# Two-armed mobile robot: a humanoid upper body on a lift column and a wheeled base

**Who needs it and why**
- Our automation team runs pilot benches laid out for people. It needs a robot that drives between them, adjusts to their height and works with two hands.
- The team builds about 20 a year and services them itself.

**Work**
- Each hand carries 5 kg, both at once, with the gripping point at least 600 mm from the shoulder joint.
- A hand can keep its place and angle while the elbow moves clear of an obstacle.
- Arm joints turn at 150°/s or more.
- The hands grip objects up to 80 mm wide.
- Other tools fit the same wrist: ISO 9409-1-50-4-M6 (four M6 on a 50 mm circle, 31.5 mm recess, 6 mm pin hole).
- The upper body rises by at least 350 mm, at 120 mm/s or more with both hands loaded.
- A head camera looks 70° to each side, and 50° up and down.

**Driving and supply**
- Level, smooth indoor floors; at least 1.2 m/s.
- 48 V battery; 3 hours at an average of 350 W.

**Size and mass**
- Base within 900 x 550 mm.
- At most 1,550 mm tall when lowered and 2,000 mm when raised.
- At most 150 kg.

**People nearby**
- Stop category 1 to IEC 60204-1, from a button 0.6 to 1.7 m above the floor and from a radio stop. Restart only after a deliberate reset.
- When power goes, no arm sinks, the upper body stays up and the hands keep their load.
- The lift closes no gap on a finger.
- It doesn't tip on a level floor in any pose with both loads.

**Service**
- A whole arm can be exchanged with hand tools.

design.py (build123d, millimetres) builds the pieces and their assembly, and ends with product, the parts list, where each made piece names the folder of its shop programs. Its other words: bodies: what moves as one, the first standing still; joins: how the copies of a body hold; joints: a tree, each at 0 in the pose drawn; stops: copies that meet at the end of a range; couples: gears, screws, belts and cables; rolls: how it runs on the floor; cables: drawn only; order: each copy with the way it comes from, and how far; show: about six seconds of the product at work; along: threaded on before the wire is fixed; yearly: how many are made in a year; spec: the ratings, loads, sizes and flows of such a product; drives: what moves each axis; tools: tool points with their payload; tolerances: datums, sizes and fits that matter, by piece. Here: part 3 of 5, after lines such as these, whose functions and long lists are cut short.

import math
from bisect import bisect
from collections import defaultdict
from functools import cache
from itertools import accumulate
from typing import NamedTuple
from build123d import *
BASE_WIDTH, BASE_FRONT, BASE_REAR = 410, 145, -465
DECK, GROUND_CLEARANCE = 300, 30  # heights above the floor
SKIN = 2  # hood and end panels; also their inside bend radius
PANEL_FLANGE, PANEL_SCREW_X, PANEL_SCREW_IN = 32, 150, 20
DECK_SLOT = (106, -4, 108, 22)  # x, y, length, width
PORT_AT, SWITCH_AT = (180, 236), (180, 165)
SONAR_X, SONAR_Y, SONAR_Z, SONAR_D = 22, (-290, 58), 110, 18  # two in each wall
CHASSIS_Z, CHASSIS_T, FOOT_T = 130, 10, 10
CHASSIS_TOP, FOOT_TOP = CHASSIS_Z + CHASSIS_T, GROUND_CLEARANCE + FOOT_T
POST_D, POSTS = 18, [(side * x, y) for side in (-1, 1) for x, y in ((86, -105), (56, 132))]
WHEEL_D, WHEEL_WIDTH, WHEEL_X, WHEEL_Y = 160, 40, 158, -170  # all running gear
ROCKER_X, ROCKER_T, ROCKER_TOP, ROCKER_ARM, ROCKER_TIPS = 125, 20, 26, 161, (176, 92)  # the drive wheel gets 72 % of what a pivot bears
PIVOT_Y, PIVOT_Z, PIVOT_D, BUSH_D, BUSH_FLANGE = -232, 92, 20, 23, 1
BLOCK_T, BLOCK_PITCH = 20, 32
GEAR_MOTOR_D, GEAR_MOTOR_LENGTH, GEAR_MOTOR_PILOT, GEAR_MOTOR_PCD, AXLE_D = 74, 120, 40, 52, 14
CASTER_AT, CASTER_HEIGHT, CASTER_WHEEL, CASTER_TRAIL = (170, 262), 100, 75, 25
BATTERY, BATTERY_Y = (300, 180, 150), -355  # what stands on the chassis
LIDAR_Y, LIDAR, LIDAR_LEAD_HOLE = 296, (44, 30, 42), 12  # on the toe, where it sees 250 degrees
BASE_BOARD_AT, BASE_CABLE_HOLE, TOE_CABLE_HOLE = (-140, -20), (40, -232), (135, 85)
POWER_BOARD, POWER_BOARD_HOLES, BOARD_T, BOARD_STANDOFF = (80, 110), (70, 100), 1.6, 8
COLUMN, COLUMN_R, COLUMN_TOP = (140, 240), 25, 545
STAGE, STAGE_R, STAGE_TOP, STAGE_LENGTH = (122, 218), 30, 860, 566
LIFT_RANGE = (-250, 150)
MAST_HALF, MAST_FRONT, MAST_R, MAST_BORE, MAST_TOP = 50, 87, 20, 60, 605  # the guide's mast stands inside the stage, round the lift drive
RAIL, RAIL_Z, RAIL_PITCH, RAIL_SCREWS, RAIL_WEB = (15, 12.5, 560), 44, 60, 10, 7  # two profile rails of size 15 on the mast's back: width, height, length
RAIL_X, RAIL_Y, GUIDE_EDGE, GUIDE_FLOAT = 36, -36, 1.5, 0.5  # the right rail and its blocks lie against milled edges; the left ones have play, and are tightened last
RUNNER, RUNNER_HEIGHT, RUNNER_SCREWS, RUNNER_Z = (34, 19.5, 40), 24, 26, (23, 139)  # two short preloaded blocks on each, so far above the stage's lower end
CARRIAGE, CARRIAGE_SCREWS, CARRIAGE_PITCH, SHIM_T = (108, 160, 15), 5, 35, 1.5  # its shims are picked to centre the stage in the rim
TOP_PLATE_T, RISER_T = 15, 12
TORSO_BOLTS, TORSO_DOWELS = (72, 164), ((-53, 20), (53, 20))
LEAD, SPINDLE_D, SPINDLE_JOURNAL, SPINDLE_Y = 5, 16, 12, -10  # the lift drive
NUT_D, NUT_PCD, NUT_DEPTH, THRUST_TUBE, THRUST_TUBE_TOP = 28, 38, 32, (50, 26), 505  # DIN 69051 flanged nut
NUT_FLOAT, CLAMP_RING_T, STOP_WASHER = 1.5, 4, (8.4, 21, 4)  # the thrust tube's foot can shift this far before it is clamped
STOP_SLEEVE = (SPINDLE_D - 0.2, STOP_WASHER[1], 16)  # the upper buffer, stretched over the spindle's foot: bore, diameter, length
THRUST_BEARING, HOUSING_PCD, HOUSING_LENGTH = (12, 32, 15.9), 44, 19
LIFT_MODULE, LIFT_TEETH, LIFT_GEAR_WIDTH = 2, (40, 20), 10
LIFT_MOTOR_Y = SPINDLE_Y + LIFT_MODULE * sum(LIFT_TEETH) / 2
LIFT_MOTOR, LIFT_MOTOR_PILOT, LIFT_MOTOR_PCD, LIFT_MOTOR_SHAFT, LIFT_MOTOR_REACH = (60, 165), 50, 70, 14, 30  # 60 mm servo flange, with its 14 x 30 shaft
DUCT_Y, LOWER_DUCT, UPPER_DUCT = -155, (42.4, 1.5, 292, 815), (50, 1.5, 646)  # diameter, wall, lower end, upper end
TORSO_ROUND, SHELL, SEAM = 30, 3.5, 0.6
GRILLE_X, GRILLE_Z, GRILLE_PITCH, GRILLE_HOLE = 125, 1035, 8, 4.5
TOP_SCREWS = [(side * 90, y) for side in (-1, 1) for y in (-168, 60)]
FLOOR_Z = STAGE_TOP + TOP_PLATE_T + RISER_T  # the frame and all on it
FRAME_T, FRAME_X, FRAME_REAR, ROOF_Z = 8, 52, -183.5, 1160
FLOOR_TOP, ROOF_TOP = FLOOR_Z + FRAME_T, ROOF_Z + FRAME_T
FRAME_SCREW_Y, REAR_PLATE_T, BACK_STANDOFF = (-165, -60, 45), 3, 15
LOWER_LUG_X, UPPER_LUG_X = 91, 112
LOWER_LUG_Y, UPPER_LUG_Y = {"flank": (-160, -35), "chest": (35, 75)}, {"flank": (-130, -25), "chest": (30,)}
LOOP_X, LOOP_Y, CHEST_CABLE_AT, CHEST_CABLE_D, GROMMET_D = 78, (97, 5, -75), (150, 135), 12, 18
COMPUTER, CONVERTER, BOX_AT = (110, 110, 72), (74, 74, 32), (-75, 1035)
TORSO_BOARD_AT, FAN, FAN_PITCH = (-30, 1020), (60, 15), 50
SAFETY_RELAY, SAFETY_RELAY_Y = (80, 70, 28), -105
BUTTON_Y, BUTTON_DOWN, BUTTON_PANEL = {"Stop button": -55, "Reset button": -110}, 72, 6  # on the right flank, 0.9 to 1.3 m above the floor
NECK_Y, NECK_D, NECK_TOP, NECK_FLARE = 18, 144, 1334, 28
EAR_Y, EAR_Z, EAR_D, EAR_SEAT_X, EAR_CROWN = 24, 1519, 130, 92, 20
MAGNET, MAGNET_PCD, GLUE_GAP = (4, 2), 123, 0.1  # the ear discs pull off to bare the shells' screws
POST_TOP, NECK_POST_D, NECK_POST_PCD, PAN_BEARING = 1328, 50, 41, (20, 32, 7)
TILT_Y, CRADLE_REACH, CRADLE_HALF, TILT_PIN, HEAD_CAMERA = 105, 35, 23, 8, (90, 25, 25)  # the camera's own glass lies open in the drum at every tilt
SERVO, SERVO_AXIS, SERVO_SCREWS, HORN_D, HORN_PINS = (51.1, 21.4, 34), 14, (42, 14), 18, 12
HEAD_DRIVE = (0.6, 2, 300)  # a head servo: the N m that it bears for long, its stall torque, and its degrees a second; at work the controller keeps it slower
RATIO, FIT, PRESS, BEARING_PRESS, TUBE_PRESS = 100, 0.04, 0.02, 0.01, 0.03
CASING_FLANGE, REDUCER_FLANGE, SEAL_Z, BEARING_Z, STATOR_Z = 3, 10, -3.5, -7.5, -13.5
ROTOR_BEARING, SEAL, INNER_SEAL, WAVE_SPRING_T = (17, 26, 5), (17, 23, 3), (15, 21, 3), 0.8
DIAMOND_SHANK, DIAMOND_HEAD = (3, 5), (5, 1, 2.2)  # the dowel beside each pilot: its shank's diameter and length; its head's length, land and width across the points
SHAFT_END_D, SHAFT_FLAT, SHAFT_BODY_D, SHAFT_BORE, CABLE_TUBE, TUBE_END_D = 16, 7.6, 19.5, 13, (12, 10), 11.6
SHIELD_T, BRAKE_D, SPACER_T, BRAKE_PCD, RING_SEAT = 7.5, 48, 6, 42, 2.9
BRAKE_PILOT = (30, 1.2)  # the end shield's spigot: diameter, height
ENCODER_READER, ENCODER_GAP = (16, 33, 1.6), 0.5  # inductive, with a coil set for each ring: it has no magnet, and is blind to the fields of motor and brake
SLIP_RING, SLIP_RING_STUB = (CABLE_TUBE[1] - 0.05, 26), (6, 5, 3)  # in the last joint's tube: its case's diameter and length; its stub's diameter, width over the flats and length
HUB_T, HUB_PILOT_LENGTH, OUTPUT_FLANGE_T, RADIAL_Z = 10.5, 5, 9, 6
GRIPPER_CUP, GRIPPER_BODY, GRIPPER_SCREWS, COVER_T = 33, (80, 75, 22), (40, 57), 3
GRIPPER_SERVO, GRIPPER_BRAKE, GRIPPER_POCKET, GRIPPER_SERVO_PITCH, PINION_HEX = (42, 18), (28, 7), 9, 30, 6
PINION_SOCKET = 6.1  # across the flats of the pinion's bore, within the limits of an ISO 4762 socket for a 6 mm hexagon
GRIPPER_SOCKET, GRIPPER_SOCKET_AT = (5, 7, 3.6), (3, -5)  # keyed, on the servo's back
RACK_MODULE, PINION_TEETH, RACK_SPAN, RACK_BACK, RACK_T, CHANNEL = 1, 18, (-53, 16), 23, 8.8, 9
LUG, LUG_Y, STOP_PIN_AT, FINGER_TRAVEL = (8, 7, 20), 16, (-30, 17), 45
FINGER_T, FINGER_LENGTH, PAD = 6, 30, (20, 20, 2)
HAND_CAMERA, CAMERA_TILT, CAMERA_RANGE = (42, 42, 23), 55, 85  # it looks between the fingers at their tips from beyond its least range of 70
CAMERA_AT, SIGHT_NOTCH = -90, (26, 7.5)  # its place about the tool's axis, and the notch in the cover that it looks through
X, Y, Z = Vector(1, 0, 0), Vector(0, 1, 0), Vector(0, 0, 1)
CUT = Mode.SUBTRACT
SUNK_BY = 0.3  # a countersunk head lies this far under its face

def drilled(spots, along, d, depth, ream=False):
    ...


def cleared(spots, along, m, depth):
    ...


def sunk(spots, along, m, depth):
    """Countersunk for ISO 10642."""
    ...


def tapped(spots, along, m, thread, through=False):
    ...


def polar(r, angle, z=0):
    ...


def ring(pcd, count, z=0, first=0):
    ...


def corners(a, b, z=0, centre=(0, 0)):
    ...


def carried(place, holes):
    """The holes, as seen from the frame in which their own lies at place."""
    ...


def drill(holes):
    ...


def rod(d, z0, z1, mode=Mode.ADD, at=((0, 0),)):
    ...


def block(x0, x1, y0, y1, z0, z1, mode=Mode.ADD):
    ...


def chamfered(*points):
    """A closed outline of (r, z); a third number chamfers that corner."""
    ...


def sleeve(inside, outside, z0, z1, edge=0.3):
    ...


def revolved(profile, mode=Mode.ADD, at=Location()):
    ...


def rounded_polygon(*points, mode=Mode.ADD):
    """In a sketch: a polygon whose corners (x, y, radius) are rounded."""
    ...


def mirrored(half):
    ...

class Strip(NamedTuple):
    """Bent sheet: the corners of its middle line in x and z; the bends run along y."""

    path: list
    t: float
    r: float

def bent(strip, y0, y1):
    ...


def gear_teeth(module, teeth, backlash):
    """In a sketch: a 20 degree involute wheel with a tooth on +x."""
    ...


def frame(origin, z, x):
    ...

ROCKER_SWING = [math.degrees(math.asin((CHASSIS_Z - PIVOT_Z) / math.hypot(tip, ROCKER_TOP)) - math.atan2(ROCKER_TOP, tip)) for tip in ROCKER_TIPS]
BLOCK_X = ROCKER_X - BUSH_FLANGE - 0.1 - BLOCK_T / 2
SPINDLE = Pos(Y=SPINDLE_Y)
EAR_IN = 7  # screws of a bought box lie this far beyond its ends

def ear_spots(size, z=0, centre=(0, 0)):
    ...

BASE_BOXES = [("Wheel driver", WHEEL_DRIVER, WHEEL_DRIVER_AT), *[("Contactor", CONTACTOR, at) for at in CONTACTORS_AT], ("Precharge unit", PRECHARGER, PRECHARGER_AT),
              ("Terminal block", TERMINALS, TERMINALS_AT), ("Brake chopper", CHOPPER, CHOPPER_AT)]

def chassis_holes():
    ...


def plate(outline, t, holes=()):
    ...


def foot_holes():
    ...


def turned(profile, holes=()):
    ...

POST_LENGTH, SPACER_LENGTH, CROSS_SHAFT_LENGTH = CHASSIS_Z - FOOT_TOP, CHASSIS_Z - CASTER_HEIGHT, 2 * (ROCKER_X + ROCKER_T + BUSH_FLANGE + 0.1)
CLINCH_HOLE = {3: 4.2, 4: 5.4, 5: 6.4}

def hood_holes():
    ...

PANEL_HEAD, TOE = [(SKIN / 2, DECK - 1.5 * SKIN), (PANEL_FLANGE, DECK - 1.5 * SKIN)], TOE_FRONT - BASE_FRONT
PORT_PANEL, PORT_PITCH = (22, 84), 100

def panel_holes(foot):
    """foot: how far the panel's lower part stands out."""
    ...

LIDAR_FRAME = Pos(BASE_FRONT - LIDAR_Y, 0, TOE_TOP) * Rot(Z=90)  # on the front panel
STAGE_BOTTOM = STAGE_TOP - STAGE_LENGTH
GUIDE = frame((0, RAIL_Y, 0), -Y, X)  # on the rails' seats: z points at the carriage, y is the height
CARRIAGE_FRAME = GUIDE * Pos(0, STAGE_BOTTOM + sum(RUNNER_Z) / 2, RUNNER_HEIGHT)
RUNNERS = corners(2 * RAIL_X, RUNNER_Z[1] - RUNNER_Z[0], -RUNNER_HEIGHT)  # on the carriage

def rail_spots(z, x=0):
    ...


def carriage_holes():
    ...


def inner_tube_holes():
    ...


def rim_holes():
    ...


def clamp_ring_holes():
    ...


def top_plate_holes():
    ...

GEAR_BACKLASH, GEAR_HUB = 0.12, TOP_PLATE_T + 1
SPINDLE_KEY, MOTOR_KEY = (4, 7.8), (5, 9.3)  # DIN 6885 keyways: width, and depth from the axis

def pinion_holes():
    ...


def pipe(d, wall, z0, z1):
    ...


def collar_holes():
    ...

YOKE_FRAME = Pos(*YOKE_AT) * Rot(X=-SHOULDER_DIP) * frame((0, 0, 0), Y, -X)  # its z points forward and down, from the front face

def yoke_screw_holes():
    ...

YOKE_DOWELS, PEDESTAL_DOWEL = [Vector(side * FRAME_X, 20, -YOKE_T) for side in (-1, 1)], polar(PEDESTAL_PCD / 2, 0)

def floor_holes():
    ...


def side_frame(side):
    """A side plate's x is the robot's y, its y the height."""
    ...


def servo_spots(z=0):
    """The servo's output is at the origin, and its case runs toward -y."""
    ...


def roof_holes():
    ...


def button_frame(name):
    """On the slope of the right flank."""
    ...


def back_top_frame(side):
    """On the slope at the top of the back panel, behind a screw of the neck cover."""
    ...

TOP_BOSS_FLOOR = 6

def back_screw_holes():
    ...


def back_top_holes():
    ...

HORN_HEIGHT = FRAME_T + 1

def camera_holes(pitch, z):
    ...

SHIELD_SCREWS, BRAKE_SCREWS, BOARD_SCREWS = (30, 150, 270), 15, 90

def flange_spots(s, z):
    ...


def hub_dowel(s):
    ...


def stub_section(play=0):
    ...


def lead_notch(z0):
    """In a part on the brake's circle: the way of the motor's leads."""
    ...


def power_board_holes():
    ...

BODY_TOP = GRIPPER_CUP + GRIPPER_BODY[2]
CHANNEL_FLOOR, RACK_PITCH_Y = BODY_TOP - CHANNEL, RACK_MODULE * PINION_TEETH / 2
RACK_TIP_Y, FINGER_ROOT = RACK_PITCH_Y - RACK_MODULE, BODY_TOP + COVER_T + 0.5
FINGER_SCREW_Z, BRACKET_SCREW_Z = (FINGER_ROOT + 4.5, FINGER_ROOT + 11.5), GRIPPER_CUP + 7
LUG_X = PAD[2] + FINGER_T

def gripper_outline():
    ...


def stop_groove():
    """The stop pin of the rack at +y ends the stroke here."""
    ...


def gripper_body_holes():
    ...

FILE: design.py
SERVO_ROOM, PINION_ROOM, PINION_SHAFT_HOLE = 58, 21, 10


def make_gripper_body():
    with BuildPart() as part:
        extrude(Pos(Z=GRIPPER_CUP) * gripper_outline(), GRIPPER_BODY[2])
        rod(SERVO_ROOM, GRIPPER_CUP, GRIPPER_CUP + GRIPPER_POCKET, CUT)
        rod(PINION_SHAFT_HOLE, GRIPPER_CUP, BODY_TOP, CUT)
        rod(PINION_ROOM, CHANNEL_FLOOR, BODY_TOP, CUT)
        for side in (-1, 1):
            block(-50, 50, side * (RACK_TIP_Y - 0.1), side * (RACK_BACK + 0.1), CHANNEL_FLOOR, BODY_TOP, CUT)
            extrude(Pos(Z=CHANNEL_FLOOR) * Rot(Z=90 - 90 * side) * stop_groove(), -2, mode=CUT)
        drill(sum(gripper_body_holes(), []))
    return part.part


def cover_outline():
    with BuildSketch() as plan:
        add(gripper_outline())
        with Locations((LUG_X + 29.5, LUG_Y), (-LUG_X - 29.5, -LUG_Y)):
            Rectangle(60, LUG[1] + 0.8, mode=CUT)
        with Locations(polar(GRIPPER_BODY[1] / 2, CAMERA_AT)):
            RectangleRounded(SIGHT_NOTCH[0], 2 * SIGHT_NOTCH[1], 3, mode=CUT)
    return plan.sketch


def cover_holes():
    return sunk(corners(*GRIPPER_SCREWS, COVER_T), -Z, 3, COVER_T)


def make_gripper_cover():
    return plate(cover_outline(), COVER_T, cover_holes())


RACK_Z, RACK_BACKLASH = CHANNEL_FLOOR + 0.1, 0.08
RACK_GAPS = [k * math.pi * RACK_MODULE for k in range(-16, 3)]


def rack_holes():
    return (cleared([(LUG_X + LUG[0], LUG_Y, z) for z in FINGER_SCREW_Z], -X, 3, LUG[0]), drilled([(*STOP_PIN_AT, RACK_Z)], Z, 2.98, 6.6, True))


def make_rack():
    """Drawn shut."""
    flank, half = math.tan(math.radians(20)) * RACK_MODULE, (math.pi * RACK_MODULE / 2 + RACK_BACKLASH) / 2
    with BuildPart() as part:
        block(*RACK_SPAN, RACK_TIP_Y, RACK_BACK, RACK_Z, RACK_Z + RACK_T)
        block(LUG_X, LUG_X + LUG[0], LUG_Y - LUG[1] / 2, LUG_Y + LUG[1] / 2, RACK_Z, RACK_Z + RACK_T + LUG[2])
        with BuildSketch(Plane.XY.offset(RACK_Z)):
            with Locations(*[(x, RACK_PITCH_Y) for x in RACK_GAPS]):
                Polygon(*mirrored([(half + flank, -RACK_MODULE), (half - 1.25 * flank, 1.25 * RACK_MODULE)]), align=None)
        extrude(amount=RACK_T, mode=CUT)
        drill(sum(rack_holes(), []))
    return part.part


def make_gripper_pinion():
    with BuildPart() as part:
        with BuildSketch():
            gear_teeth(RACK_MODULE, PINION_TEETH, RACK_BACKLASH)
            RegularPolygon(PINION_SOCKET / 2, 6, major_radius=False, mode=CUT)
        extrude(amount=RACK_T)
    return part.part


def finger_outline():
    """Its x is the gripper's y."""
    tip = FINGER_ROOT + FINGER_LENGTH
    with BuildSketch() as face:
        rounded_polygon((2, FINGER_ROOT, 2), (LUG_Y + 5, FINGER_ROOT, 2), (LUG_Y + 5, FINGER_ROOT + 16, 4), (PAD[0] / 2, tip - 8, 4), (PAD[0] / 2, tip, 3), (-PAD[0] / 2, tip, 3), (-PAD[0] / 2, tip - PAD[1] - 2, 4))
    return face.sketch


def finger_holes():
    return tapped([(LUG_Y, z, FINGER_T) for z in FINGER_SCREW_Z], -Z, 3, FINGER_T, True)


def make_finger():
    return plate(finger_outline(), FINGER_T, finger_holes())


def pad_outline():
    with BuildSketch() as face:
        RectangleRounded(*PAD[:2], 3)
    return face.sketch


def make_finger_pad():
    return plate(pad_outline(), PAD[2])


# The camera's bracket stands out along its own x. The two lenses lie side by side, along the fingers' way
CAMERA_FRAME = Pos(Z=FINGER_ROOT + FINGER_LENGTH) * Rot(Y=-CAMERA_TILT) * Pos(Z=-CAMERA_RANGE - HAND_CAMERA[2]) * Rot(Z=90)
CAMERA_KNEE, CAMERA_TIP = ((CAMERA_FRAME * Pos(0, y, -SKIN / 2)).position for y in (HAND_CAMERA[1] / 2 + 5, -7))
CAMERA_FOOT = GRIPPER_BODY[1] / 2 + SKIN / 2
CAMERA_BRACKET = Strip([(CAMERA_FOOT, BRACKET_SCREW_Z + 6), (CAMERA_FOOT, CAMERA_KNEE.Z + (CAMERA_KNEE.X - CAMERA_FOOT) / math.tan(math.radians(CAMERA_TILT))),
                        (CAMERA_KNEE.X, CAMERA_KNEE.Z), (CAMERA_TIP.X, CAMERA_TIP.Z)], SKIN, SKIN)


def camera_bracket_holes():
    return cleared([(GRIPPER_BODY[1] / 2 + SKIN, side * 9, BRACKET_SCREW_Z) for side in (-1, 1)], -X, 3, SKIN), carried(CAMERA_FRAME, camera_holes(20, 0))


def make_camera_bracket():
    with BuildPart() as part:
        bent(CAMERA_BRACKET, -15, 15)
        drill(sum(camera_bracket_holes(), []))
    return part.part


# ---------------------------------------------------------------- bought parts, to their catalogue sizes
CAP_HEAD = {2.5: 4.5, 3: 5.5, 4: 7, 5: 8.5, 6: 10, 8: 13, 12: 18}
BUTTON_HEAD = {3: (5.7, 1.65), 4: (7.6, 2.2), 5: (9.5, 2.75), 6: (10.5, 3.3)}
KEY_SIZE = {2.5: 2, 3: 2.5, 4: 3, 5: 4, 6: 5, 8: 6, 12: 10}


def socket_screw(m, length, head, key, depth):
    top = head[-1][1]
    with BuildPart() as part:
        revolved([(0, -length), (0.39 * m, -length), (m / 2, 0.11 * m - length), *head, (0, top)])
        with BuildSketch(Plane.XY.offset(top)):
            RegularPolygon(key / 2, 6, major_radius=False)
        extrude(amount=-depth, mode=CUT)
    return part.part


def make_cap_screw(m, length):
    r = CAP_HEAD[m] / 2
    return socket_screw(m, length, [(m / 2, 0), (r, 0), (r, 0.9 * m), (r - 0.1 * m, m)], KEY_SIZE[m], 0.55 * m)


def make_button_screw(m, length):
    d, high = BUTTON_HEAD[m]
    return socket_screw(m, length, [(m / 2, 0), (d / 2, 0), (d / 2, 0.15 * high), (0.43 * d, 0.5 * high), (0.33 * d, 0.82 * high), (0.22 * d, high)], 0.6 * m, 0.55 * high)


def make_sunk_screw(m, length):
    return socket_screw(m, length, [(m / 2, -0.62 * m), (1.12 * m, 0)], 0.62 * m, 0.44 * m)


def make_set_screw(m, length):
    return socket_screw(m, length, [(m / 2, 0)], m / 2, m / 2)


def make_shoulder_screw():
    return socket_screw(6, 11, [(3, 0), (TILT_PIN / 2, 0), (TILT_PIN / 2, 10), (6.5, 10), (6.5, 15.5)], 4, 3.3)


def make_ring(inside, outside, z0, z1):
    return pipe(outside, (outside - inside) / 2, z0, z1)


def make_nut(m, across, high):
    with BuildPart() as part:
        with BuildSketch():
            RegularPolygon(across / 2, 6, major_radius=False)
            Circle(m / 2, mode=CUT)
        extrude(amount=high)
    return part.part


def make_lock_nut(m, across, high, whole):
    with BuildPart() as part:
        add(make_nut(m, across, high))
        revolved([(m / 2, high), (0.47 * across, high), (0.4 * across, whole), (m / 2, whole)])
    return part.part


def make_magnet():
    return turned(chamfered((0, 0), (MAGNET[0] / 2, 0, 0.15), (MAGNET[0] / 2, MAGNET[1], 0.15), (0, MAGNET[1])))


def make_grommet():
    r = GROMMET_D / 2 + 0.2
    return turned(chamfered((6, -FRAME_T - 1, 1), (r, -FRAME_T - 1, 0.8), (r, 0), (11, 0), (11, 2, 0.6), (6, 2, 1)))


def make_standoff(m, across, length):
    with BuildPart() as part:
        with BuildSketch():
            RegularPolygon(across / 2, 6, major_radius=False)
        extrude(amount=length)
        rod(m, -2 * m, 0)
        rod(m, length - 2 * m, length, CUT)
    return part.part


def make_clinch_nut(m, d, high=2):
    return turned([(m / 2, -0.9), (CLINCH_HOLE[m] / 2, -0.9), (CLINCH_HOLE[m] / 2, 0), (d / 2, 0), (d / 2, high), (m / 2, high)])


def make_dowel(d, length):
    return turned(chamfered((0, 0), (d / 2, 0, d / 10), (d / 2, length, d / 10), (0, length)))


def make_diamond_pin():
    """Its head is relieved along x, so that it clocks a part and leaves the centring to the pilot."""
    (d, shank), (high, land, width) = DIAMOND_SHANK, DIAMOND_HEAD
    head = (d - FIT) / 2
    with BuildPart() as part:
        revolved(chamfered((0, -shank), (d / 2, -shank, d / 10), (d / 2, 0), (head, 0), (head, high, d / 10), (0, high)))
        with BuildSketch():
            Circle(d)
            rounded_polygon(*mirrored([(land / 2, -head), (width / 2, 0), (land / 2, head)]), mode=CUT)
        extrude(amount=high, mode=CUT)
    return part.part


def make_bearing_ring(size, race, outer):
    return make_ring(race + 0.2, size[1], 0, size[2]) if outer else make_ring(size[0], race, 0, size[2])

def make_flanged_bush():
    return turned([(PIVOT_D / 2, -9), (BUSH_D / 2 + PRESS, -9), (BUSH_D / 2 + PRESS, 0), (15, 0), (15, BUSH_FLANGE), (PIVOT_D / 2, BUSH_FLANGE)])


def threaded(holes):
    """In a bought part: its tapped holes."""
    drill([h._replace(d=h.tap, depth=h.thread, tap=0) for h in holes])


def keyed_shaft(d, z0, z1, key, key_length):
    rod(d, z0, z1)
    block(0, key[1] - 0.3, -key[0] / 2, key[0] / 2, z1 - key_length - 1, z1 - 1)


def eared_box(size, m, ear=3):
    block(-size[0] / 2, size[0] / 2, -size[1] / 2, size[1] / 2, 0, size[2])
    block(-size[0] / 2 - EAR_IN - 6, size[0] / 2 + EAR_IN + 6, -size[1] / 2 + 4, size[1] / 2 - 4, 0, ear)
    drill(ear_holes(size, m, ear))


def ear_holes(size, m, ear=3):
    return cleared(ear_spots(size, ear), -Z, m, ear)


def make_boxed_unit(size, m, fins=0):
    with BuildPart() as part:
        eared_box(size, m)
        for k in range(fins):
            x = (k - (fins - 1) / 2) * size[0] / (fins + 1)
            block(x - 2, x + 2, -size[1] / 2, size[1] / 2, size[2] - 10, size[2], CUT)
    return part.part


def make_lidar():
    with BuildPart() as part:
        eared_box((*LIDAR[:2], 3), 3)
        revolved(chamfered((0, 0), (LIDAR[0] / 2, 0), (LIDAR[0] / 2, 22, 1), (LIDAR[0] / 2 - 3, 22), (LIDAR[0] / 2 - 3, LIDAR[2], 3), (0, LIDAR[2])))
    return part.part


def make_sonar():
    return turned(chamfered((0, -18), (SONAR_D / 2, -18, 0.6), (SONAR_D / 2, 0), (11, 0), (11, 1.5, 0.8), (0, 1.5)))


def port_holes():
    return cleared([(0, side * PORT_PITCH / 2, 2) for side in (-1, 1)], -Z, 4, 2)


def make_port_panel():
    with BuildPart() as part:
        for size, amount in ((PORT_PANEL, -22), ((PORT_PANEL[0] + 4, PORT_PITCH + 11), 2)):
            with BuildSketch():
                RectangleRounded(*size, 2)
            extrude(amount=amount)
        drill(port_holes())
        for y, width, high in ((30, 14, 12), (14, 15, 6), (3, 13, 6), (-7, 13, 6)):  # Ethernet, video, two USB
            block(-width / 2, width / 2, y - high / 2, y + high / 2, -10, 2, CUT)
        rod(15, -10, 2, CUT, [(0, -27)])  # charger
    return part.part


def make_rocker_switch():
    with BuildPart() as part:
        block(-9.5, 9.5, -6.35, 6.35, -11, 0)
        block(-10.5, 10.5, -7.5, 7.5, 0, 2)
        block(-3.9, 3.9, -2.4, 2.4, -17, -11)
        with BuildSketch(Plane.XZ):
            Polygon((-8.3, 2), (8.3, 2), (8.3, 5), (-8.3, 3), align=None)
        extrude(amount=5, both=True)
    return part.part


def make_stop_button():
    return turned(chamfered((0, -40), (10, -40), (10, -16), (11, -16, 0.5), (11, 0), (15, 0), (15, 8, 1), (9, 8), (9, 14), (20, 14, 1), (20, 24, 5), (0, 26)))


def make_reset_button():
    return turned(chamfered((0, -40), (10, -40), (10, -16), (11, -16, 0.5), (11, 0), (15, 0), (15, 8, 1), (11, 8), (11, 7), (0, 7)))


AXLE_KEY, AXLE_KEY_LENGTH, AXLE_SEAT = MOTOR_KEY, 25, (29, 57)  # DIN 6885 5 x 5 x 25; z counts from the motor's face


def gear_motor_holes():
    return tapped(ring(GEAR_MOTOR_PCD, 4, 0, 45), -Z, 5, 12)


def axle_holes():
    return tapped([(0, 0, AXLE_SEAT[1] - 0.3)], -Z, 6, 16)


def make_wheel_motor():
    r = GEAR_MOTOR_D / 2
    with BuildPart() as part:
        revolved(chamfered((0, -GEAR_MOTOR_LENGTH), (r - 4, -GEAR_MOTOR_LENGTH, 2), (r - 4, -48), (r, -48, 1), (r, 0, 1), (GEAR_MOTOR_PILOT / 2, 0), (GEAR_MOTOR_PILOT / 2, 4, 0.5), (9.1, 4), (9.1, -20), (0, -20)))
        threaded(gear_motor_holes())
    return part.part


def make_wheel_axle():
    with BuildPart() as part:
        rod(18, -19.9, AXLE_SEAT[0])
        keyed_shaft(AXLE_D, 0, AXLE_SEAT[1] - 0.3, AXLE_KEY, AXLE_KEY_LENGTH)
        threaded(axle_holes())
    return part.part


def make_drive_wheel():
    inner, r = WHEEL_X - ROCKER_X, WHEEL_D / 2
    outer = inner + WHEEL_WIDTH
    with BuildPart() as part:
        revolved(chamfered((AXLE_D / 2, AXLE_SEAT[0]), (16, AXLE_SEAT[0]), (18, inner + 14), (r - 22, inner + 14), (r - 18, inner), (r, inner, 3), (r, outer, 3), (r - 18, outer), (r - 22, inner + 22),
                           (18, inner + 22), (16, AXLE_SEAT[1]), (AXLE_D / 2, AXLE_SEAT[1])))
        block(0, AXLE_KEY[1], -AXLE_KEY[0] / 2, AXLE_KEY[0] / 2, *AXLE_SEAT, CUT)
    return part.part


CASTER_STEM, CASTER_AXLE = 14, Vector(0, -CASTER_TRAIL, CASTER_WHEEL / 2)


def make_caster_stem():
    top = CASTER_HEIGHT
    return turned(chamfered((0, top - 22), (12, top - 22), (12, top - 16), (6, top - 16), (6, top - 8), (24, top - 8), (24, top - 4, 2), (10, top - 4), (10, top), (6, top), (6, top + CASTER_STEM, 1), (0, top + CASTER_STEM)))


def make_caster_fork():
    top = CASTER_HEIGHT - 8.1
    with BuildPart() as part:
        with BuildSketch(Plane.YZ):
            rounded_polygon((24, top), (-30, top), (-CASTER_TRAIL - 11, CASTER_AXLE.Z - 10, 9), (-CASTER_TRAIL + 6, CASTER_AXLE.Z - 10, 9))
        extrude(amount=16.5, both=True)
        block(-13, 13, -50, 50, 0, top - 7.8, CUT)
        rod(12.1, top - 10, top, CUT)
        add(Solid.make_cylinder(4, 38, Plane(CASTER_AXLE - 19 * X, z_dir=X)))
    return part.part


def make_caster_wheel():
    return turned(chamfered((4.05, -12.8), (12, -12.8), (12, -8), (26, -8), (27, -12.5), (CASTER_WHEEL / 2, -12.5, 3), (CASTER_WHEEL / 2, 12.5, 3), (27, 12.5), (26, 8), (12, 8), (12, 12.8), (4.05, 12.8)))


def rail_holes():
    return cleared(rail_spots(RAIL_WEB), -Z, 4, RAIL_WEB)


def make_guide_rail():
    half, high = RAIL[0] / 2, RAIL[1]
    with BuildPart() as part:
        with BuildSketch(Plane.XZ.offset(-RAIL_Z)):
            Polygon(*mirrored([(half, 0), (half, high - 7), (half - 2, high - 5), (half, high - 3), (half, high)]), align=None)
        extrude(amount=-RAIL[2])
        rod(7.5, RAIL_WEB, high, CUT, rail_spots(0))
        drill(rail_holes())
    return part.part


def runner_holes():
    return tapped([(side * RUNNER_SCREWS / 2, 0, RUNNER_HEIGHT) for side in (-1, 1)], -Z, 4, 6)


def make_runner_block():
    half, high = RAIL[0] / 2 + 0.02, RAIL[1]
    with BuildPart() as part:
        block(-RUNNER[0] / 2, RUNNER[0] / 2, -RUNNER[2] / 2, RUNNER[2] / 2, RUNNER_HEIGHT - RUNNER[1], RUNNER_HEIGHT)
        with BuildSketch(Plane.XZ):
            Polygon(*mirrored([(half, 0), (half, high - 7), (half - 2, high - 5), (half, high - 3), (half, high + 0.5)]), align=None)
        extrude(amount=RUNNER[2], both=True, mode=CUT)
        threaded(runner_holes())
    return part.part


def ball_nut_holes():
    return cleared(ring(NUT_PCD, 4, 10, 45), -Z, 5, 10)


def make_ball_nut():
    return turned(chamfered((SPINDLE_D / 2 + 0.05, -NUT_DEPTH), (NUT_D / 2, -NUT_DEPTH, 1), (NUT_D / 2, 0), (24, 0), (24, 10, 0.5), (SPINDLE_D / 2 + 0.05, 10)), ball_nut_holes())


SPINDLE_END, SPINDLE_THREAD, KEY_SPAN = GEAR_HUB + LIFT_GEAR_WIDTH, 16, (4, 22)  # z counts from the top of the thrust bearing


SPINDLE_FOOT = THRUST_TUBE_TOP - NUT_DEPTH - LIFT_RANGE[1] - STAGE_TOP - STOP_SLEEVE[2]  # a washer on it carries the stop sleeve, which meets the nut at the top of the stroke


def spindle_holes():
    return tapped([(0, 0, SPINDLE_FOOT)], Z, 8, 18)


def make_ball_spindle():
    shoulder, seat = -THRUST_BEARING[2], (SPINDLE_JOURNAL + BEARING_PRESS) / 2
    with BuildPart() as part:
        revolved(chamfered((0, SPINDLE_FOOT), (SPINDLE_D / 2, SPINDLE_FOOT, 1), (SPINDLE_D / 2, shoulder), (seat, shoulder), (seat, -0.5), (SPINDLE_JOURNAL / 2, 0),
                           (SPINDLE_JOURNAL / 2, SPINDLE_END + SPINDLE_THREAD, 0.6), (0, SPINDLE_END + SPINDLE_THREAD)))
        block(SPINDLE_KEY[1] - 4.3, 7, -SPINDLE_KEY[0] / 2, SPINDLE_KEY[0] / 2, *KEY_SPAN, CUT)
        threaded(spindle_holes())
    return part.part


def make_parallel_key():
    with BuildPart() as part:
        block(SPINDLE_KEY[1] - 4.3, SPINDLE_KEY[1] - 0.3, -SPINDLE_KEY[0] / 2, SPINDLE_KEY[0] / 2, *KEY_SPAN)
    return part.part


def lift_motor_holes():
    return tapped(ring(LIFT_MOTOR_PCD, 4, 0, 45), -Z, 5, 13)


def make_lift_motor():
    with BuildPart() as part:
        with BuildSketch():
            RectangleRounded(LIFT_MOTOR[0], LIFT_MOTOR[0], 4)
        extrude(amount=-LIFT_MOTOR[1])
        rod(LIFT_MOTOR_PILOT, 0, 3)
        rod(18.2, -20, 3, CUT)
        threaded(lift_motor_holes())
    return part.part


def make_lift_motor_shaft():
    with BuildPart() as part:
        rod(18, -19.9, 2.5)
        keyed_shaft(LIFT_MOTOR_SHAFT, 0, LIFT_MOTOR_REACH, MOTOR_KEY, 20)
    return part.part


def fan_holes():
    return cleared(corners(FAN_PITCH, FAN_PITCH, FAN[1]), -Z, 4, FAN[1])


def make_fan():
    with BuildPart() as part:
        with BuildSketch():
            RectangleRounded(FAN[0], FAN[0], 4)
            Circle(FAN[0] / 2 - 2, mode=CUT)
            Circle(13)
        extrude(amount=FAN[1])
        with BuildSketch():
            with PolarLocations(20.5, 4, 45):
                Rectangle(17, 3)
        extrude(amount=3)
        drill(fan_holes())
    return part.part


def servo_holes():
    return tapped(servo_spots(), -Z, 3, 10)


def make_head_servo():
    with BuildPart() as part:
        with BuildSketch():
            with Locations((0, SERVO_AXIS + 4 - SERVO[0] / 2)):
                RectangleRounded(SERVO[1], SERVO[0], 2)
        extrude(amount=-SERVO[2])
        rod(8.1, -10, 0, CUT)
        threaded(servo_holes())
    return part.part


def make_servo_horn():
    with BuildPart() as part:
        rod(8, -9.9, 1)
        rod(HORN_D, 0.5, HORN_HEIGHT)
        rod(3, HORN_HEIGHT, HORN_HEIGHT + 4, at=ring(HORN_PINS, 2))
    return part.part


def camera_threads(pitch):
    return tapped([(side * pitch / 2, 0, 0) for side in (-1, 1)], Z, 3, 5)


def make_camera(size, radius, pitch, lenses):
    with BuildPart() as part:
        with BuildSketch():
            RectangleRounded(size[0], size[1], radius)
        extrude(amount=size[2])
        rod(9, size[2] - 0.6, size[2], CUT, [(x, 0) for x in lenses])
        threaded(camera_threads(pitch))
    return part.part


def gripper_servo_holes():
    return tapped([(side * GRIPPER_SERVO_PITCH / 2, 0, 0) for side in (-1, 1)], -Z, 3, 9)


def make_gripper_servo():
    with BuildPart() as part:
        revolved(chamfered((0, -GRIPPER_SERVO[1]), (GRIPPER_SERVO[0] / 2, -GRIPPER_SERVO[1], 3), (GRIPPER_SERVO[0] / 2, 0), (0, 0)))
        rod(GRIPPER_BRAKE[0], -GRIPPER_SERVO[1] - GRIPPER_BRAKE[1], 0)
        with Locations((*GRIPPER_SOCKET_AT, -GRIPPER_SERVO[1] - GRIPPER_BRAKE[1])):
            Box(*GRIPPER_SOCKET, align=(Align.MIN, Align.CENTER, Align.MAX))
        rod(9.1, -8, 0, CUT)
        threaded(gripper_servo_holes())
    return part.part


def make_gripper_servo_shaft():
    shoulder = RACK_Z - GRIPPER_CUP - GRIPPER_POCKET
    with BuildPart() as part:
        rod(9, -7.9, shoulder)
        with BuildSketch(Plane.XY.offset(shoulder)):
            RegularPolygon(PINION_HEX / 2 - 0.02, 6, major_radius=False)
        extrude(amount=RACK_T - 0.4)
    return part.part


def reducer_holes(s):
    return cleared(flange_spots(s, REDUCER_FLANGE), -Z, 3, REDUCER_FLANGE - CASING_FLANGE)


def make_circular_spline(s):
    """With the outer race of the crossed-roller bearing."""
    cup, race, top = s.d / 2 - 16.2, s.d / 2 - 10, s.rise - 1
    return turned(chamfered((cup, -3), (s.spigot / 2, -3, 0.4), (s.spigot / 2, CASING_FLANGE), (s.d / 2, CASING_FLANGE), (s.d / 2, REDUCER_FLANGE), (s.d / 2 - 6.25, REDUCER_FLANGE), (s.d / 2 - 6.25, top, 0.4),
                            (race, top), (race, top - 3), (race + 1.5, top - 4.5), (race, top - 6), (race, 6), (cup, 6)),
                  reducer_holes(s) + drilled(ring(s.pcd, 1, CASING_FLANGE), Z, 3 + PRESS, 4))


def flexspline_holes(s):
    return tapped(ring(s.hub_pcd, 5, s.rise, 36), -Z, s.hub_screw, 7)


def make_flexspline(s):
    """With the output flange, which is the inner race."""
    cup, race, top, back, bore = s.d / 2 - 16.9, s.d / 2 - 10.05, s.rise - 1, s.rise - OUTPUT_FLANGE_T, INNER_SEAL[1] / 2
    with BuildPart() as part:
        revolved(chamfered((cup, -3), (cup + 0.6, -3), (cup + 0.6, back), (race, back), (race, top - 6), (race + 1.5, top - 4.5), (race, top - 3), (race, s.rise, 0.4), (bore, s.rise, 0.4), (bore, back), (cup, back)))
        threaded(flexspline_holes(s))
        drill(drilled([hub_dowel(s)], -Z, 3 + PRESS, 6))
    return part.part


def flatted_hub(profile, z0, z1):
    """Ordered with a flat in its bore, for the rotor shaft."""
    with BuildPart() as part:
        revolved(profile)
        block(SHAFT_FLAT + FIT / 2, SHAFT_END_D / 2 + 0.5, -3, 3, z0, z1)
    return part.part


def make_wave_generator(s):
    return flatted_hub(sleeve(SHAFT_END_D, s.d - 34, -3, 5), -2.7, 4.7)


def make_stator(s):
    return turned(sleeve(s.air_gap, s.spigot, STATOR_Z - s.stator, STATOR_Z, 0.5))


def make_magnet_ring(s):
    return turned(sleeve(SHAFT_BODY_D + 0.05, s.air_gap - 0.8, STATOR_Z - s.stator, STATOR_Z - 0.5))


def disc_depths(length):
    """The short brake has one disc, the long one two."""
    return range(-3, -length, -5)


def brake_holes(length):
    """For its own screws, and for the drive board's standoffs."""
    return cleared(ring(BRAKE_PCD, 3, -length, BRAKE_SCREWS), Z, 2.5, length), tapped(ring(BRAKE_PCD, 3, -length, BOARD_SCREWS), Z, 2.5, 6)


def make_brake_coil(length):
    with BuildPart() as part:
        rod(BRAKE_D, -length, 0)
        rod(20, -length, 0, CUT)
        for z in disc_depths(length):
            rod(34.6, z - 1, z + 1, CUT)
        add(make_ring(ROTOR_BEARING[1] - 0.3, BRAKE_PILOT[0], -BRAKE_PILOT[1] - 0.1, 0), mode=CUT)
        drill(brake_holes(length)[0])
        threaded(brake_holes(length)[1])
        lead_notch(-length)
    return part.part


def make_brake_disc(length):
    discs = [point for z in disc_depths(length) for point in ((9.6, z + 0.9), (17, z + 0.9), (17, z - 0.9), (9.6, z - 0.9))]
    return flatted_hub([(SHAFT_END_D / 2, 0), (9.6, 0), *discs, (9.6, -length), (SHAFT_END_D / 2, -length)], -length, 0)


RING_FACE = ENCODER_READER[2] + ENCODER_GAP - SPACER_T


def make_motor_encoder_ring():
    rim = ENCODER_READER[1] / 2
    return turned([(8.04, 0), (9.6, 0), (9.6, -0.6), (rim, -0.6), (rim, RING_FACE), (12.7, RING_FACE), (12.7, -2.4), (8.04, -2.4)])


def make_output_encoder_ring():
    bore = (TUBE_END_D + 0.05) / 2
    return turned([(bore, -RING_SEAT), (12, -RING_SEAT), (12, RING_FACE), (7.3, RING_FACE), (7.3, RING_FACE - 1), (bore, RING_FACE - 1)])


def make_slip_ring_case():
    r, room = SLIP_RING[0] / 2, SLIP_RING_STUB[0] / 2 + 0.05
    return turned(chamfered((room, 0), (r, 0), (r, SLIP_RING[1], 0.4), (0, SLIP_RING[1]), (0, SLIP_RING[1] - 4), (room, SLIP_RING[1] - 4)))


def make_slip_ring_stub():
    with BuildPart() as part:
        rod(SLIP_RING_STUB[0], 0, SLIP_RING[1] - 4.1)
        extrude(stub_section(), -SLIP_RING_STUB[2])
    return part.part


# ---------------------------------------------------------------- where each copy stands, and how it gets there
places, bodies, joins, joints, couples, stops, drives, tools, cables = defaultdict(list), defaultdict(list, base=[]), [], [], [], [], [], [], []
HERE, FLIP = Location(), Rot(X=180)
SCREW_STANDARDS = {"Cap screw": "ISO4762", "Button screw": "ISO7380", "Sunk screw": "ISO10642", "Set screw": "ISO4026"}


def point(at, *spot):
    return [round(v, 3) for v in (at * Pos(*spot)).position]


def heading(at, way):
    plane = Plane(at)
    return [round(v, 6) for v in plane.from_local_coords(Vector(way).normalized()) - plane.origin]


class Bench:
    """Steps of the assembly, given in a frame of their own."""

    def __init__(self, at=HERE, body="base"):
        self.at, self.body, self.steps = at, body, []

    def copy(self, name, at=HERE, body=None):
        places[name].append(self.at * at)
        bodies[body or self.body].append(copy := f"{name}-{len(places[name])}")
        return copy

    def step(self, copies, way, travel):
        self.steps.append({"put": copies, "from": heading(self.at, way), "travel": travel} if self.steps else {"put": copies})
        return copies

    def put(self, name, at=HERE, way=Z, travel=30, body=None, **onto):
        """onto: the kind of join, and the copy that it is made with."""
        copy = self.copy(name, at, body)
        joins.extend([copy, other, kind] for kind, other in onto.items())
        return self.step([copy], way, travel)[0]

    def several(self, name, spots, travel=15, way=None, **onto):
        """Each comes in along its own z axis, unless a way is given."""
        ways = defaultdict(list)
        for at in spots:
            ways[tuple(way or heading(at, Z))].append(copy := self.copy(name, at))
            joins.extend([copy, other, kind] for kind, other in onto.items())
        return [copy for way, copies in ways.items() for copy in self.step(copies, way, travel)]

    def screw(self, name, holes, at=HERE, extra=2):
        spots = [at * Plane(h.at + h.along * (SUNK_BY if h.sink else 0), z_dir=-h.along).location for h in holes]
        return self.several(name, spots, int(name.split("x")[-1]) + extra)

    def fit(self, name, group, way, travel):
        self.steps.append({"group": name, "steps": group.steps})
        self.step(["@" + name], way, travel)

    def bearing(self, name, at, way, travel, inner, outer):
        return self.step([self.copy(name + " inner ring", at, inner), self.copy(name + " outer ring", at, outer)], way, travel)


def hinge(name, on, moves, at, axis=Z, **more):
    joints.append({"name": name, "type": "hinge", "on": on, "moves": moves, "at": point(at), "axis": heading(at, axis), **more})


def drive(joint, by, rated, peak, speed, brake=False):
    drives.append({"joint": joint, "by": list(by), "rated": rated, "peak": peak, "speed": speed, "brake": brake})


def cable(d, *route, finish="black rubber"):
    """route: body, frame, point and heading in that frame."""
    cables.append({"d": d, "finish": finish, "through": [[body, point(at, *spot), heading(at, way)] for body, at, spot, way in route]})


def mount_power_board(bench, at):
    bench.several("Standoff M3x8", [at * Pos(spot) for spot in corners(*POWER_BOARD_HOLES)])
    at *= Pos(Z=BOARD_STANDOFF)
    bench.put("Power board", at, heading(at, Z))
    bench.screw("Cap screw M3x6", power_board_holes(), at)


def mount_box(bench, name, size, at, m=4, length=10):
    bench.put(name, at, heading(at, Z), size[2])
    bench.screw(f"Cap screw M{m}x{length}", ear_holes(size, m), at)


def build_column():
    """The guide runs true on its mast before the stage goes over it. The clamp ring's screws are tightened last, from below and with the lift run down, so that the spindle lines its nut up."""
    column, guide, foot, top = Bench(), Bench(CARRIAGE_FRAME, "torso"), Bench(), Bench(Pos(Z=STAGE_TOP), "torso")
    column.put("Guide mast")
    for rail in (GUIDE * Pos(X=side * RAIL_X) for side in (1, -1)):
        column.put("Guide rail", rail, -Y)
        column.screw("Cap screw M4x16", rail_holes(), rail)
    guide.put("Guide carriage")
    guide.several("Runner block", [Pos(spot) for spot in RUNNERS], way=-Z)
    guide.screw("Cap screw M4x20", carriage_holes()[0])
    column.fit("carriage", guide, Z, MAST_TOP - STAGE_BOTTOM + 10)
    column.body = "torso"
    inner = column.put("Inner tube", travel=MAST_TOP - STAGE_BOTTOM + 10)
    column.several("Guide shim", [CARRIAGE_FRAME * frame((side * CARRIAGE[0] / 2, 0, CARRIAGE[2] / 2), side * X, Z) for side in (-1, 1)], CARRIAGE[1] + 10, -Z)
    column.screw("Sunk screw M6x20", sum(inner_tube_holes()[1:], []))
    column.body = "base"
    at, nut_at, screw, post = Pos(Z=GROUND_CLEARANCE), SPINDLE * Pos(Z=THRUST_TUBE_TOP), Bench(top.at * SPINDLE, "lift spindle"), Bench()
    sole = foot.put("Foot plate", at)
    buffers = foot.several("Buffer", [Pos(side * (STAGE[0] / 2 - 3), 0, FOOT_TOP) * Rot(Z=90) for side in (-1, 1)], glue=sole)
    column.fit("foot", foot, -Z, 30)
    column.screw("Sunk screw M6x25", foot_holes()[2], at)
    post.put("Thrust tube", SPINDLE)
    nut, spindle = screw.step([post.copy("Ball nut", nut_at), screw.copy("Ball spindle")], Z, 0)
    top_buffer = screw.put("Stop sleeve", Pos(Z=SPINDLE_FOOT), -Z, press=spindle)
    screw.put("Stop washer", Pos(Z=SPINDLE_FOOT) * FLIP, -Z)
    screw.screw("Cap screw M8x16", cleared([(0, 0, SPINDLE_FOOT - STOP_WASHER[2])], Z, 8, 0))
    post.fit("ball screw", screw, Z, 220)
    post.screw("Cap screw M5x20", ball_nut_holes(), nut_at)
    column.fit("thrust tube", post, Z, STAGE_TOP)
    column.put("Clamp ring", at * SPINDLE * FLIP, -Z)
    column.screw("Sunk screw M5x25", clamp_ring_holes(), at * SPINDLE * FLIP)
    column.put("Outer tube", travel=STAGE_TOP)
    column.screw("Sunk screw M6x25", foot_holes()[1], at)
    column.put("Column rim", Pos(Z=COLUMN_TOP), Z, STAGE_TOP - COLUMN_TOP + 10)
    column.screw("Sunk screw M3x10", rim_holes(), Pos(Z=COLUMN_TOP))
    column.at, column.body = top.at, "torso"
    housing = column.put("Bearing housing", SPINDLE, travel=60)
    rings = column.bearing("Thrust bearing", SPINDLE * Pos(Z=-THRUST_BEARING[2]), Z, 60, "lift spindle", "torso")
    joins.extend([[rings[0], spindle, "press"], [rings[1], housing, "press"]])
    column.put("Parallel key", SPINDLE, X, 8, "lift spindle", press=spindle)
    plate = top.put("Column top")
    top.several("Dowel 6x28", [Pos(x, y, TOP_PLATE_T - 10) for x, y in TORSO_DOWELS], press=plate)
    servo, turn = Bench(top.at * Pos(Y=LIFT_MOTOR_Y), "lift motor"), Rot(Z=180 / LIFT_TEETH[1])
    motor = servo.step([servo.copy("Lift motor", body="torso"), servo.copy("Lift motor shaft", turn)], Z, 0)
    pinion = servo.put("Motor pinion", turn * Pos(Z=GEAR_HUB))
    servo.screw("Set screw M5x6", pinion_holes(), turn * Pos(Z=GEAR_HUB))
    top.fit("lift servo", servo, -Z, 40)
    top.screw("Sunk screw M5x25", top_plate_holes()[2])
    column.fit("top", top, Z, LIFT_MOTOR[1] + 10)
    column.screw("Sunk screw M6x30", top_plate_holes()[0])
    column.screw("Sunk screw M5x25", top_plate_holes()[1])
    gear = column.put("Spindle gear", SPINDLE * Pos(Z=GEAR_HUB), travel=40, body="lift spindle")
    column.put("Spindle nut", SPINDLE * Pos(Z=SPINDLE_END), body="lift spindle")
    joints.append({"name": "lift", "type": "slide", "on": "base", "moves": "torso", "at": [0, 0, STAGE_BOTTOM + sum(RUNNER_Z) / 2], "axis": [0, 0, 1], "range": list(LIFT_RANGE)})
    hinge("lift spindle", "torso", "lift spindle", screw.at)
    hinge("lift motor", "torso", "lift motor", servo.at)
    couples.extend([{"follows": "lift spindle", "drive": "lift", "ratio": -360 / LEAD, "between": [spindle, nut], "unit": True},
                    {"follows": "lift motor", "drive": "lift spindle", "ratio": -LIFT_TEETH[0] / LIFT_TEETH[1], "between": [pinion, gear]}])
    stops.extend([{"joint": "lift", "at": LIFT_RANGE[0], "between": [inner, buffers[0]]}, {"joint": "lift", "at": LIFT_RANGE[1], "between": [top_buffer, nut]}])
    drive("lift", motor, 2700, 4000, 150, True)  # 1.27 N m, 2:1, 5 mm lead, 85 %. Both loaded arms at full reach put 1 kN on each runner block, which bears 5.3 kN running and 9.4 kN at rest
    column.at, column.body = HERE, "base"
    return column


WHEELS = []


def mount_caster(bench, name, at, on):
    axle = at * frame(CASTER_AXLE, X, Y)
    parts = bench.step([bench.copy("Caster stem", at, on), bench.copy("Caster fork", at, name + " fork"), bench.copy("Caster wheel", axle, name + " wheel")], -Z, 25)
    hinge(name + " swivel", on, name + " fork", at * Pos(Z=CASTER_HEIGHT - 12))
    hinge(name + " wheel", name + " fork", name + " wheel", axle)
    WHEELS.append([name + " wheel", parts[2]])


def motor_frame(side):
    return frame((side * ROCKER_X, WHEEL_Y, WHEEL_D / 2), side * X, Y)


def build_rocker(side, hand, chassis):
    bench, at = Bench(body=hand + " rocker"), frame((side * (ROCKER_X + ROCKER_T / 2) - ROCKER_T / 2, PIVOT_Y, PIVOT_Z), X, Y)
    rocker, wheel, face = bench.put("Rocker", at), hand + " wheel", motor_frame(side)
    bench.several("Flanged bush", [at * FLIP, at * Pos(Z=ROCKER_T)], press=rocker)
    motor = bench.step([bench.copy("Wheel motor", face), bench.copy("Wheel axle", face, wheel)], -side * X, 60)
    bench.screw("Cap screw M5x30", [h._replace(at=h.at + ROCKER_T * Z) for h in gear_motor_holes()], face)
    mount_caster(bench, hand + " rear caster", Pos(side * (ROCKER_X + ROCKER_T / 2), PIVOT_Y - ROCKER_ARM), bench.body)
    hinge(hand + " rocker", "base", bench.body, at * Pos(Z=ROCKER_T / 2), range=[-round(ROCKER_SWING[0], 2), round(ROCKER_SWING[1], 2)], holds_by="load")
    hinge(wheel, bench.body, wheel, face, side * Z)
    stops.extend({"joint": hand + " rocker", "at": end, "between": [rocker, chassis]} for end in joints[-2]["range"])
    # 0.64 N m, 15:1, 94 %. The controller keeps to 1 m/s2, and to 0.3 m/s while a hand reaches beyond the toe or the lift is above its middle
    drive(wheel, motor, 9, 26, round(math.degrees(1500 / (WHEEL_D / 2))), True)
    return bench


def mount_wheel(bench, side, hand):
    face, bench.body = motor_frame(side), hand + " wheel"
    WHEELS.append([bench.body, bench.put("Drive wheel", face, side * X, 40)])
    bench.put("Axle washer", face * Pos(Z=AXLE_SEAT[1]), side * X)
    bench.screw("Cap screw M6x16", cleared([(0, 0, AXLE_SEAT[1] + 1.6)], -Z, 6, 0), face)
    bench.body = "base"


SIDES = ((-1, "left"), (1, "right"))


def build_chassis():
    bench, at = Bench(), Pos(Z=CHASSIS_Z)
    chassis = bench.put("Chassis plate", at)
    posts, stems, pivots, *_ = chassis_holes()
    bench.several("Foot post", [Pos(x, y, FOOT_TOP) for x, y in POSTS], way=-Z)
    bench.screw("Cap screw M8x25", posts, at)
    bench.several("Caster spacer", [Pos(side * CASTER_AT[0], CASTER_AT[1], CASTER_HEIGHT) for side, _ in SIDES], way=-Z)
    bench.screw("Sunk screw M12x25", stems, at)
    bench.several("Pivot block", [frame((side * BLOCK_X - BLOCK_T / 2, PIVOT_Y, PIVOT_Z), X, Y) for side, _ in SIDES], way=-Z)
    bench.screw("Sunk screw M8x25", pivots, at)
    bench.put("Cross shaft", frame((-CROSS_SHAFT_LENGTH / 2, PIVOT_Y, PIVOT_Z), X, Y), X, CROSS_SHAFT_LENGTH)
    bench.several("Set screw M6x10", [Pos(side * BLOCK_X, PIVOT_Y, PIVOT_Z - (PIVOT_D - FIT) / 2 - 10) * FLIP for side, _ in SIDES])
    for side, hand in SIDES:
        mount_caster(bench, hand + " front caster", Pos(side * CASTER_AT[0], CASTER_AT[1]), "base")
        bench.fit(hand + " rocker", build_rocker(side, hand, chassis), side * X, 210)
        end = frame((side * CROSS_SHAFT_LENGTH / 2, PIVOT_Y, PIVOT_Z), side * X, Y)
        bench.put("Pivot washer", end, side * X)
        bench.screw("Cap screw M8x16", cleared([(0, 0, 2)], -Z, 8, 0), end)
        mount_wheel(bench, side, hand)
    mount_box(bench, "Battery", BATTERY, Pos(0, BATTERY_Y, CHASSIS_TOP), 6, 12)
    for name, size, spot in BASE_BOXES:
        mount_box(bench, name, size, Pos(*spot, CHASSIS_TOP))
    mount_power_board(bench, Pos(*BASE_BOARD_AT, CHASSIS_TOP))
    return bench


def outward(y, z, foot=0):
    """On an end panel's outer face."""
    return frame((-foot, y, z), -X, -Y)


def close_base(bench):
    """For service, the end panels come off and the hood slides up the column; the battery then draws out to the rear."""
    for name, at, foot in (("Front panel", Pos(Y=BASE_FRONT) * Rot(Z=-90), TOE), ("Rear panel", Pos(Y=BASE_REAR) * Rot(Z=90), 0)):
        end = Bench(at)
        panel = end.put(name)
        end.several("Clinch nut M5", [Pos(PANEL_SCREW_IN, side * PANEL_SCREW_X, DECK - 2 * SKIN) * FLIP for side, _ in SIDES], press=panel)
        end.several("Sonar", [outward(side * SONAR_X, SONAR_Z, foot) for side, _ in SIDES], 25, glue=panel)
        if name == "Rear panel":
            ports = outward(-PORT_AT[0], PORT_AT[1])
            end.several("Clinch nut M4", [ports * Pos(0, h.at.Y, -SKIN) * FLIP for h in port_holes()], press=panel)
            end.put("Port panel", ports, -X)
            end.screw("Button screw M4x8", port_holes(), ports)
            end.put("Power switch", outward(-SWITCH_AT[0], SWITCH_AT[1]), -X, snap=panel)
        else:
            end.several("Clinch nut M3", [LIDAR_FRAME * Pos(spot) * FLIP for spot in ear_spots(LIDAR, -SKIN)], press=panel)
            end.put("Lidar", LIDAR_FRAME)
            end.screw("Button screw M3x8", ear_holes(LIDAR, 3), LIDAR_FRAME)
        bench.fit(name.lower(), end, heading(at, -X), 50 + foot)
        bench.screw("Button screw M5x10", panel_holes(foot), at)
    cover, at = Bench(), Pos(0, DUCT_Y, DECK)
    hood = cover.put("Hood")
    cover.several("Clinch nut M4", [at * Pos(h.at.X, 0, -SKIN) * FLIP for h in collar_holes()], press=hood)
    cover.several("Sonar", [frame((side * BASE_WIDTH / 2, y, SONAR_Z), side * X, Y) for side, _ in SIDES for y in SONAR_Y], 25, glue=hood)
    cover.several("Deck tray", [Pos(side * DECK_SLOT[0], DECK_SLOT[1], DECK - SKIN) for side, _ in SIDES], way=-Z, glue=hood)
    collar = cover.put("Deck collar", at)
    cover.screw("Button screw M4x10", collar_holes(), at)
    duct = cover.put("Lower duct", Pos(Y=DUCT_Y), Z, 50, glue=collar)  # its glue sets with the lift down and both ducts run together, which lines them up
    cover.several("Duct mouth", [Pos(0, DUCT_Y, LOWER_DUCT[3]), Pos(0, DUCT_Y, LOWER_DUCT[2]) * FLIP], glue=duct)
    bench.fit("hood", cover, Z, STAGE_TOP + 20)
    bench.screw("Button screw M5x8", hood_holes()[0])
    bench.screw("Button screw M5x10", hood_holes()[1])


COMPUTER_FRAME = frame((-FRAME_X - FRAME_T / 2, *BOX_AT), -X, Y)
CONVERTER_FRAME = frame((FRAME_X + FRAME_T / 2, *BOX_AT), X, Y)
TORSO_BOARD_FRAME = frame((FRAME_X - FRAME_T / 2, *TORSO_BOARD_AT), -X, Y)
REAR_FRAME = frame((0, FRAME_REAR, 0), -Y, X)
PAN_SERVO_FRAME, HEAD = Pos(0, NECK_Y, ROOF_Z), Pos(Y=NECK_Y)
CRADLE_FRAME, SAFETY_RELAY_FRAME = frame((0, TILT_Y, EAR_Z), Y, -X), Pos(0, SAFETY_RELAY_Y, ROOF_TOP)


def mount_shells(bench, which):
    for side, hand in SIDES:
        cover = Bench(body="torso")
        shell = cover.put(f"{hand.title()} {which}")
        cover.several("Insert M4", [Pos(side * LOWER_LUG_X, y, FLOOR_TOP) * FLIP for y in LOWER_LUG_Y[which]], 8, glue=shell)
        for name in BUTTON_Y if (which, hand) == ("flank", "right") else ():
            cover.put(name, at := button_frame(name), heading(at, Z), 50)
            cover.put("Stop button nut", at * Pos(Z=-BUTTON_PANEL) * FLIP, heading(at, -Z), 40)
        bench.fit(f"{hand} {which}", cover, Vector(side, which == "chest", 0), 150)
        bench.screw("Button screw M4x12", cleared([(side * UPPER_LUG_X, y, ROOF_TOP + 6) for y in UPPER_LUG_Y[which]], -Z, 4, 0))
        bench.screw("Button screw M4x16", cleared([(side * LOWER_LUG_X, y, FLOOR_Z) for y in LOWER_LUG_Y[which]], Z, 4, 0))

def build_torso(bench):
    skeleton, roof, rear, floor_at, roof_at = Bench(body="torso"), Bench(body="torso"), Bench(REAR_FRAME, "torso"), Pos(Z=FLOOR_Z), Pos(Z=ROOF_Z)
    sides, bolts, *_ = floor_holes()
    plates = [skeleton.put("Side plate", side_frame(1))]
    mount_box(skeleton, "Converter", CONVERTER, CONVERTER_FRAME)
    mount_power_board(skeleton, TORSO_BOARD_FRAME)
    floor = skeleton.put("Torso floor", floor_at, -Z)
    skeleton.several("Grommet", [Pos(side * LOOP_X, y, FLOOR_TOP) for side, _ in SIDES for y in LOOP_Y], press=floor)
    plates.append(skeleton.put("Side plate", side_frame(-1)))
    for spot, plate in zip(YOKE_DOWELS, plates):
        skeleton.put("Dowel 4x16", YOKE_FRAME * Pos(spot - 10 * Z), heading(YOKE_FRAME, Z), press=plate)
    skeleton.screw("Sunk screw M5x20", sides, floor_at)
    mount_box(skeleton, "Computer", COMPUTER, COMPUTER_FRAME)
    collar = skeleton.put("Torso collar", at := Pos(0, DUCT_Y, FLOOR_Z) * FLIP, -Z)
    skeleton.screw("Button screw M4x10", collar_holes(), at)
    duct = skeleton.put("Upper duct", Pos(Y=DUCT_Y), -Z, 40, glue=collar)
    skeleton.put("Duct bush", Pos(0, DUCT_Y, UPPER_DUCT[2]), -Z, glue=duct)
    bench.body = "torso"
    bench.put("Gear frame", Pos(Z=STAGE_TOP + TOP_PLATE_T))
    bench.fit("torso frame", skeleton, Z, 140)
    bench.screw("Cap screw M8x35", bolts, floor_at)
    bench.put("Shoulder yoke", YOKE_FRAME, heading(YOKE_FRAME, Z), 70)
    bench.screw("Cap screw M5x20", yoke_screw_holes(), YOKE_FRAME)
    roof.put("Torso roof", roof_at)
    servo = roof.step([roof.copy("Head servo", PAN_SERVO_FRAME), roof.copy("Servo horn", PAN_SERVO_FRAME, "head")], -Z, 20)
    roof.screw("Sunk screw M3x16", roof_holes()[1], roof_at)
    mount_box(roof, "Safety relay", SAFETY_RELAY, SAFETY_RELAY_FRAME)
    neck = Bench(HEAD, "torso")
    post = neck.put("Neck post")
    rings = [neck.bearing("Pan bearing", Pos(Z=z), way, 20, "head", "torso") for z, way in ((ROOF_TOP + 5, -Z), (POST_TOP - PAN_BEARING[2], Z))]
    shaft = neck.put("Pan shaft", travel=POST_TOP - ROOF_Z, body="head")
    joins.extend(join for inner, outer in rings for join in ([inner, shaft, "press"], [outer, post, "press"]))
    roof.fit("neck", neck, Z, 15)
    roof.screw("Cap screw M5x20", roof_holes()[2], roof_at)
    bench.fit("roof", roof, Z, 50)
    bench.screw("Sunk screw M5x20", roof_holes()[0], roof_at)
    hinge("head pan", "torso", "head", PAN_SERVO_FRAME, range=[-80, 80])
    drive("head pan", servo, *HEAD_DRIVE)
    rear.put("Rear plate")
    for side, _ in SIDES:
        rear.put("Fan", at := Pos(side * GRILLE_X, GRILLE_Z) * FLIP, -Z)
        rear.screw("Button screw M4x25", cleared(corners(FAN_PITCH, FAN_PITCH, -REAR_PLATE_T), Z, 4, 0), at)
        rear.several("Nut M4", [at * Pos(h.at) for h in fan_holes()])
    bench.fit("rear plate", rear, -Y, 30)
    bench.several("Standoff M4x15", [REAR_FRAME * Pos(h.at.X, h.at.Z, REAR_PLATE_T) for h in back_screw_holes()])
    mount_shells(bench, "chest")


def close_torso(bench):
    """With a flank off, the screws and the plugs of that side's arm lie open."""
    bench.at, bench.body = HERE, "torso"
    mount_shells(bench, "flank")
    top = Bench(body="torso")
    cover = top.put("Neck cover")
    top.several("Insert M4", [back_top_frame(side) * Pos(Z=-SHELL) for side, _ in SIDES], 8, glue=cover)
    bench.fit("neck cover", top, Z, 180)
    bench.screw("Cap screw M4x12", cleared([(x, y, ROOF_TOP + TOP_BOSS_FLOOR) for x, y in TOP_SCREWS], -Z, 4, 0))
    bench.put("Back panel", way=-Y)
    bench.screw("Button screw M4x10", back_screw_holes())
    bench.screw("Sunk screw M4x10", back_top_holes())
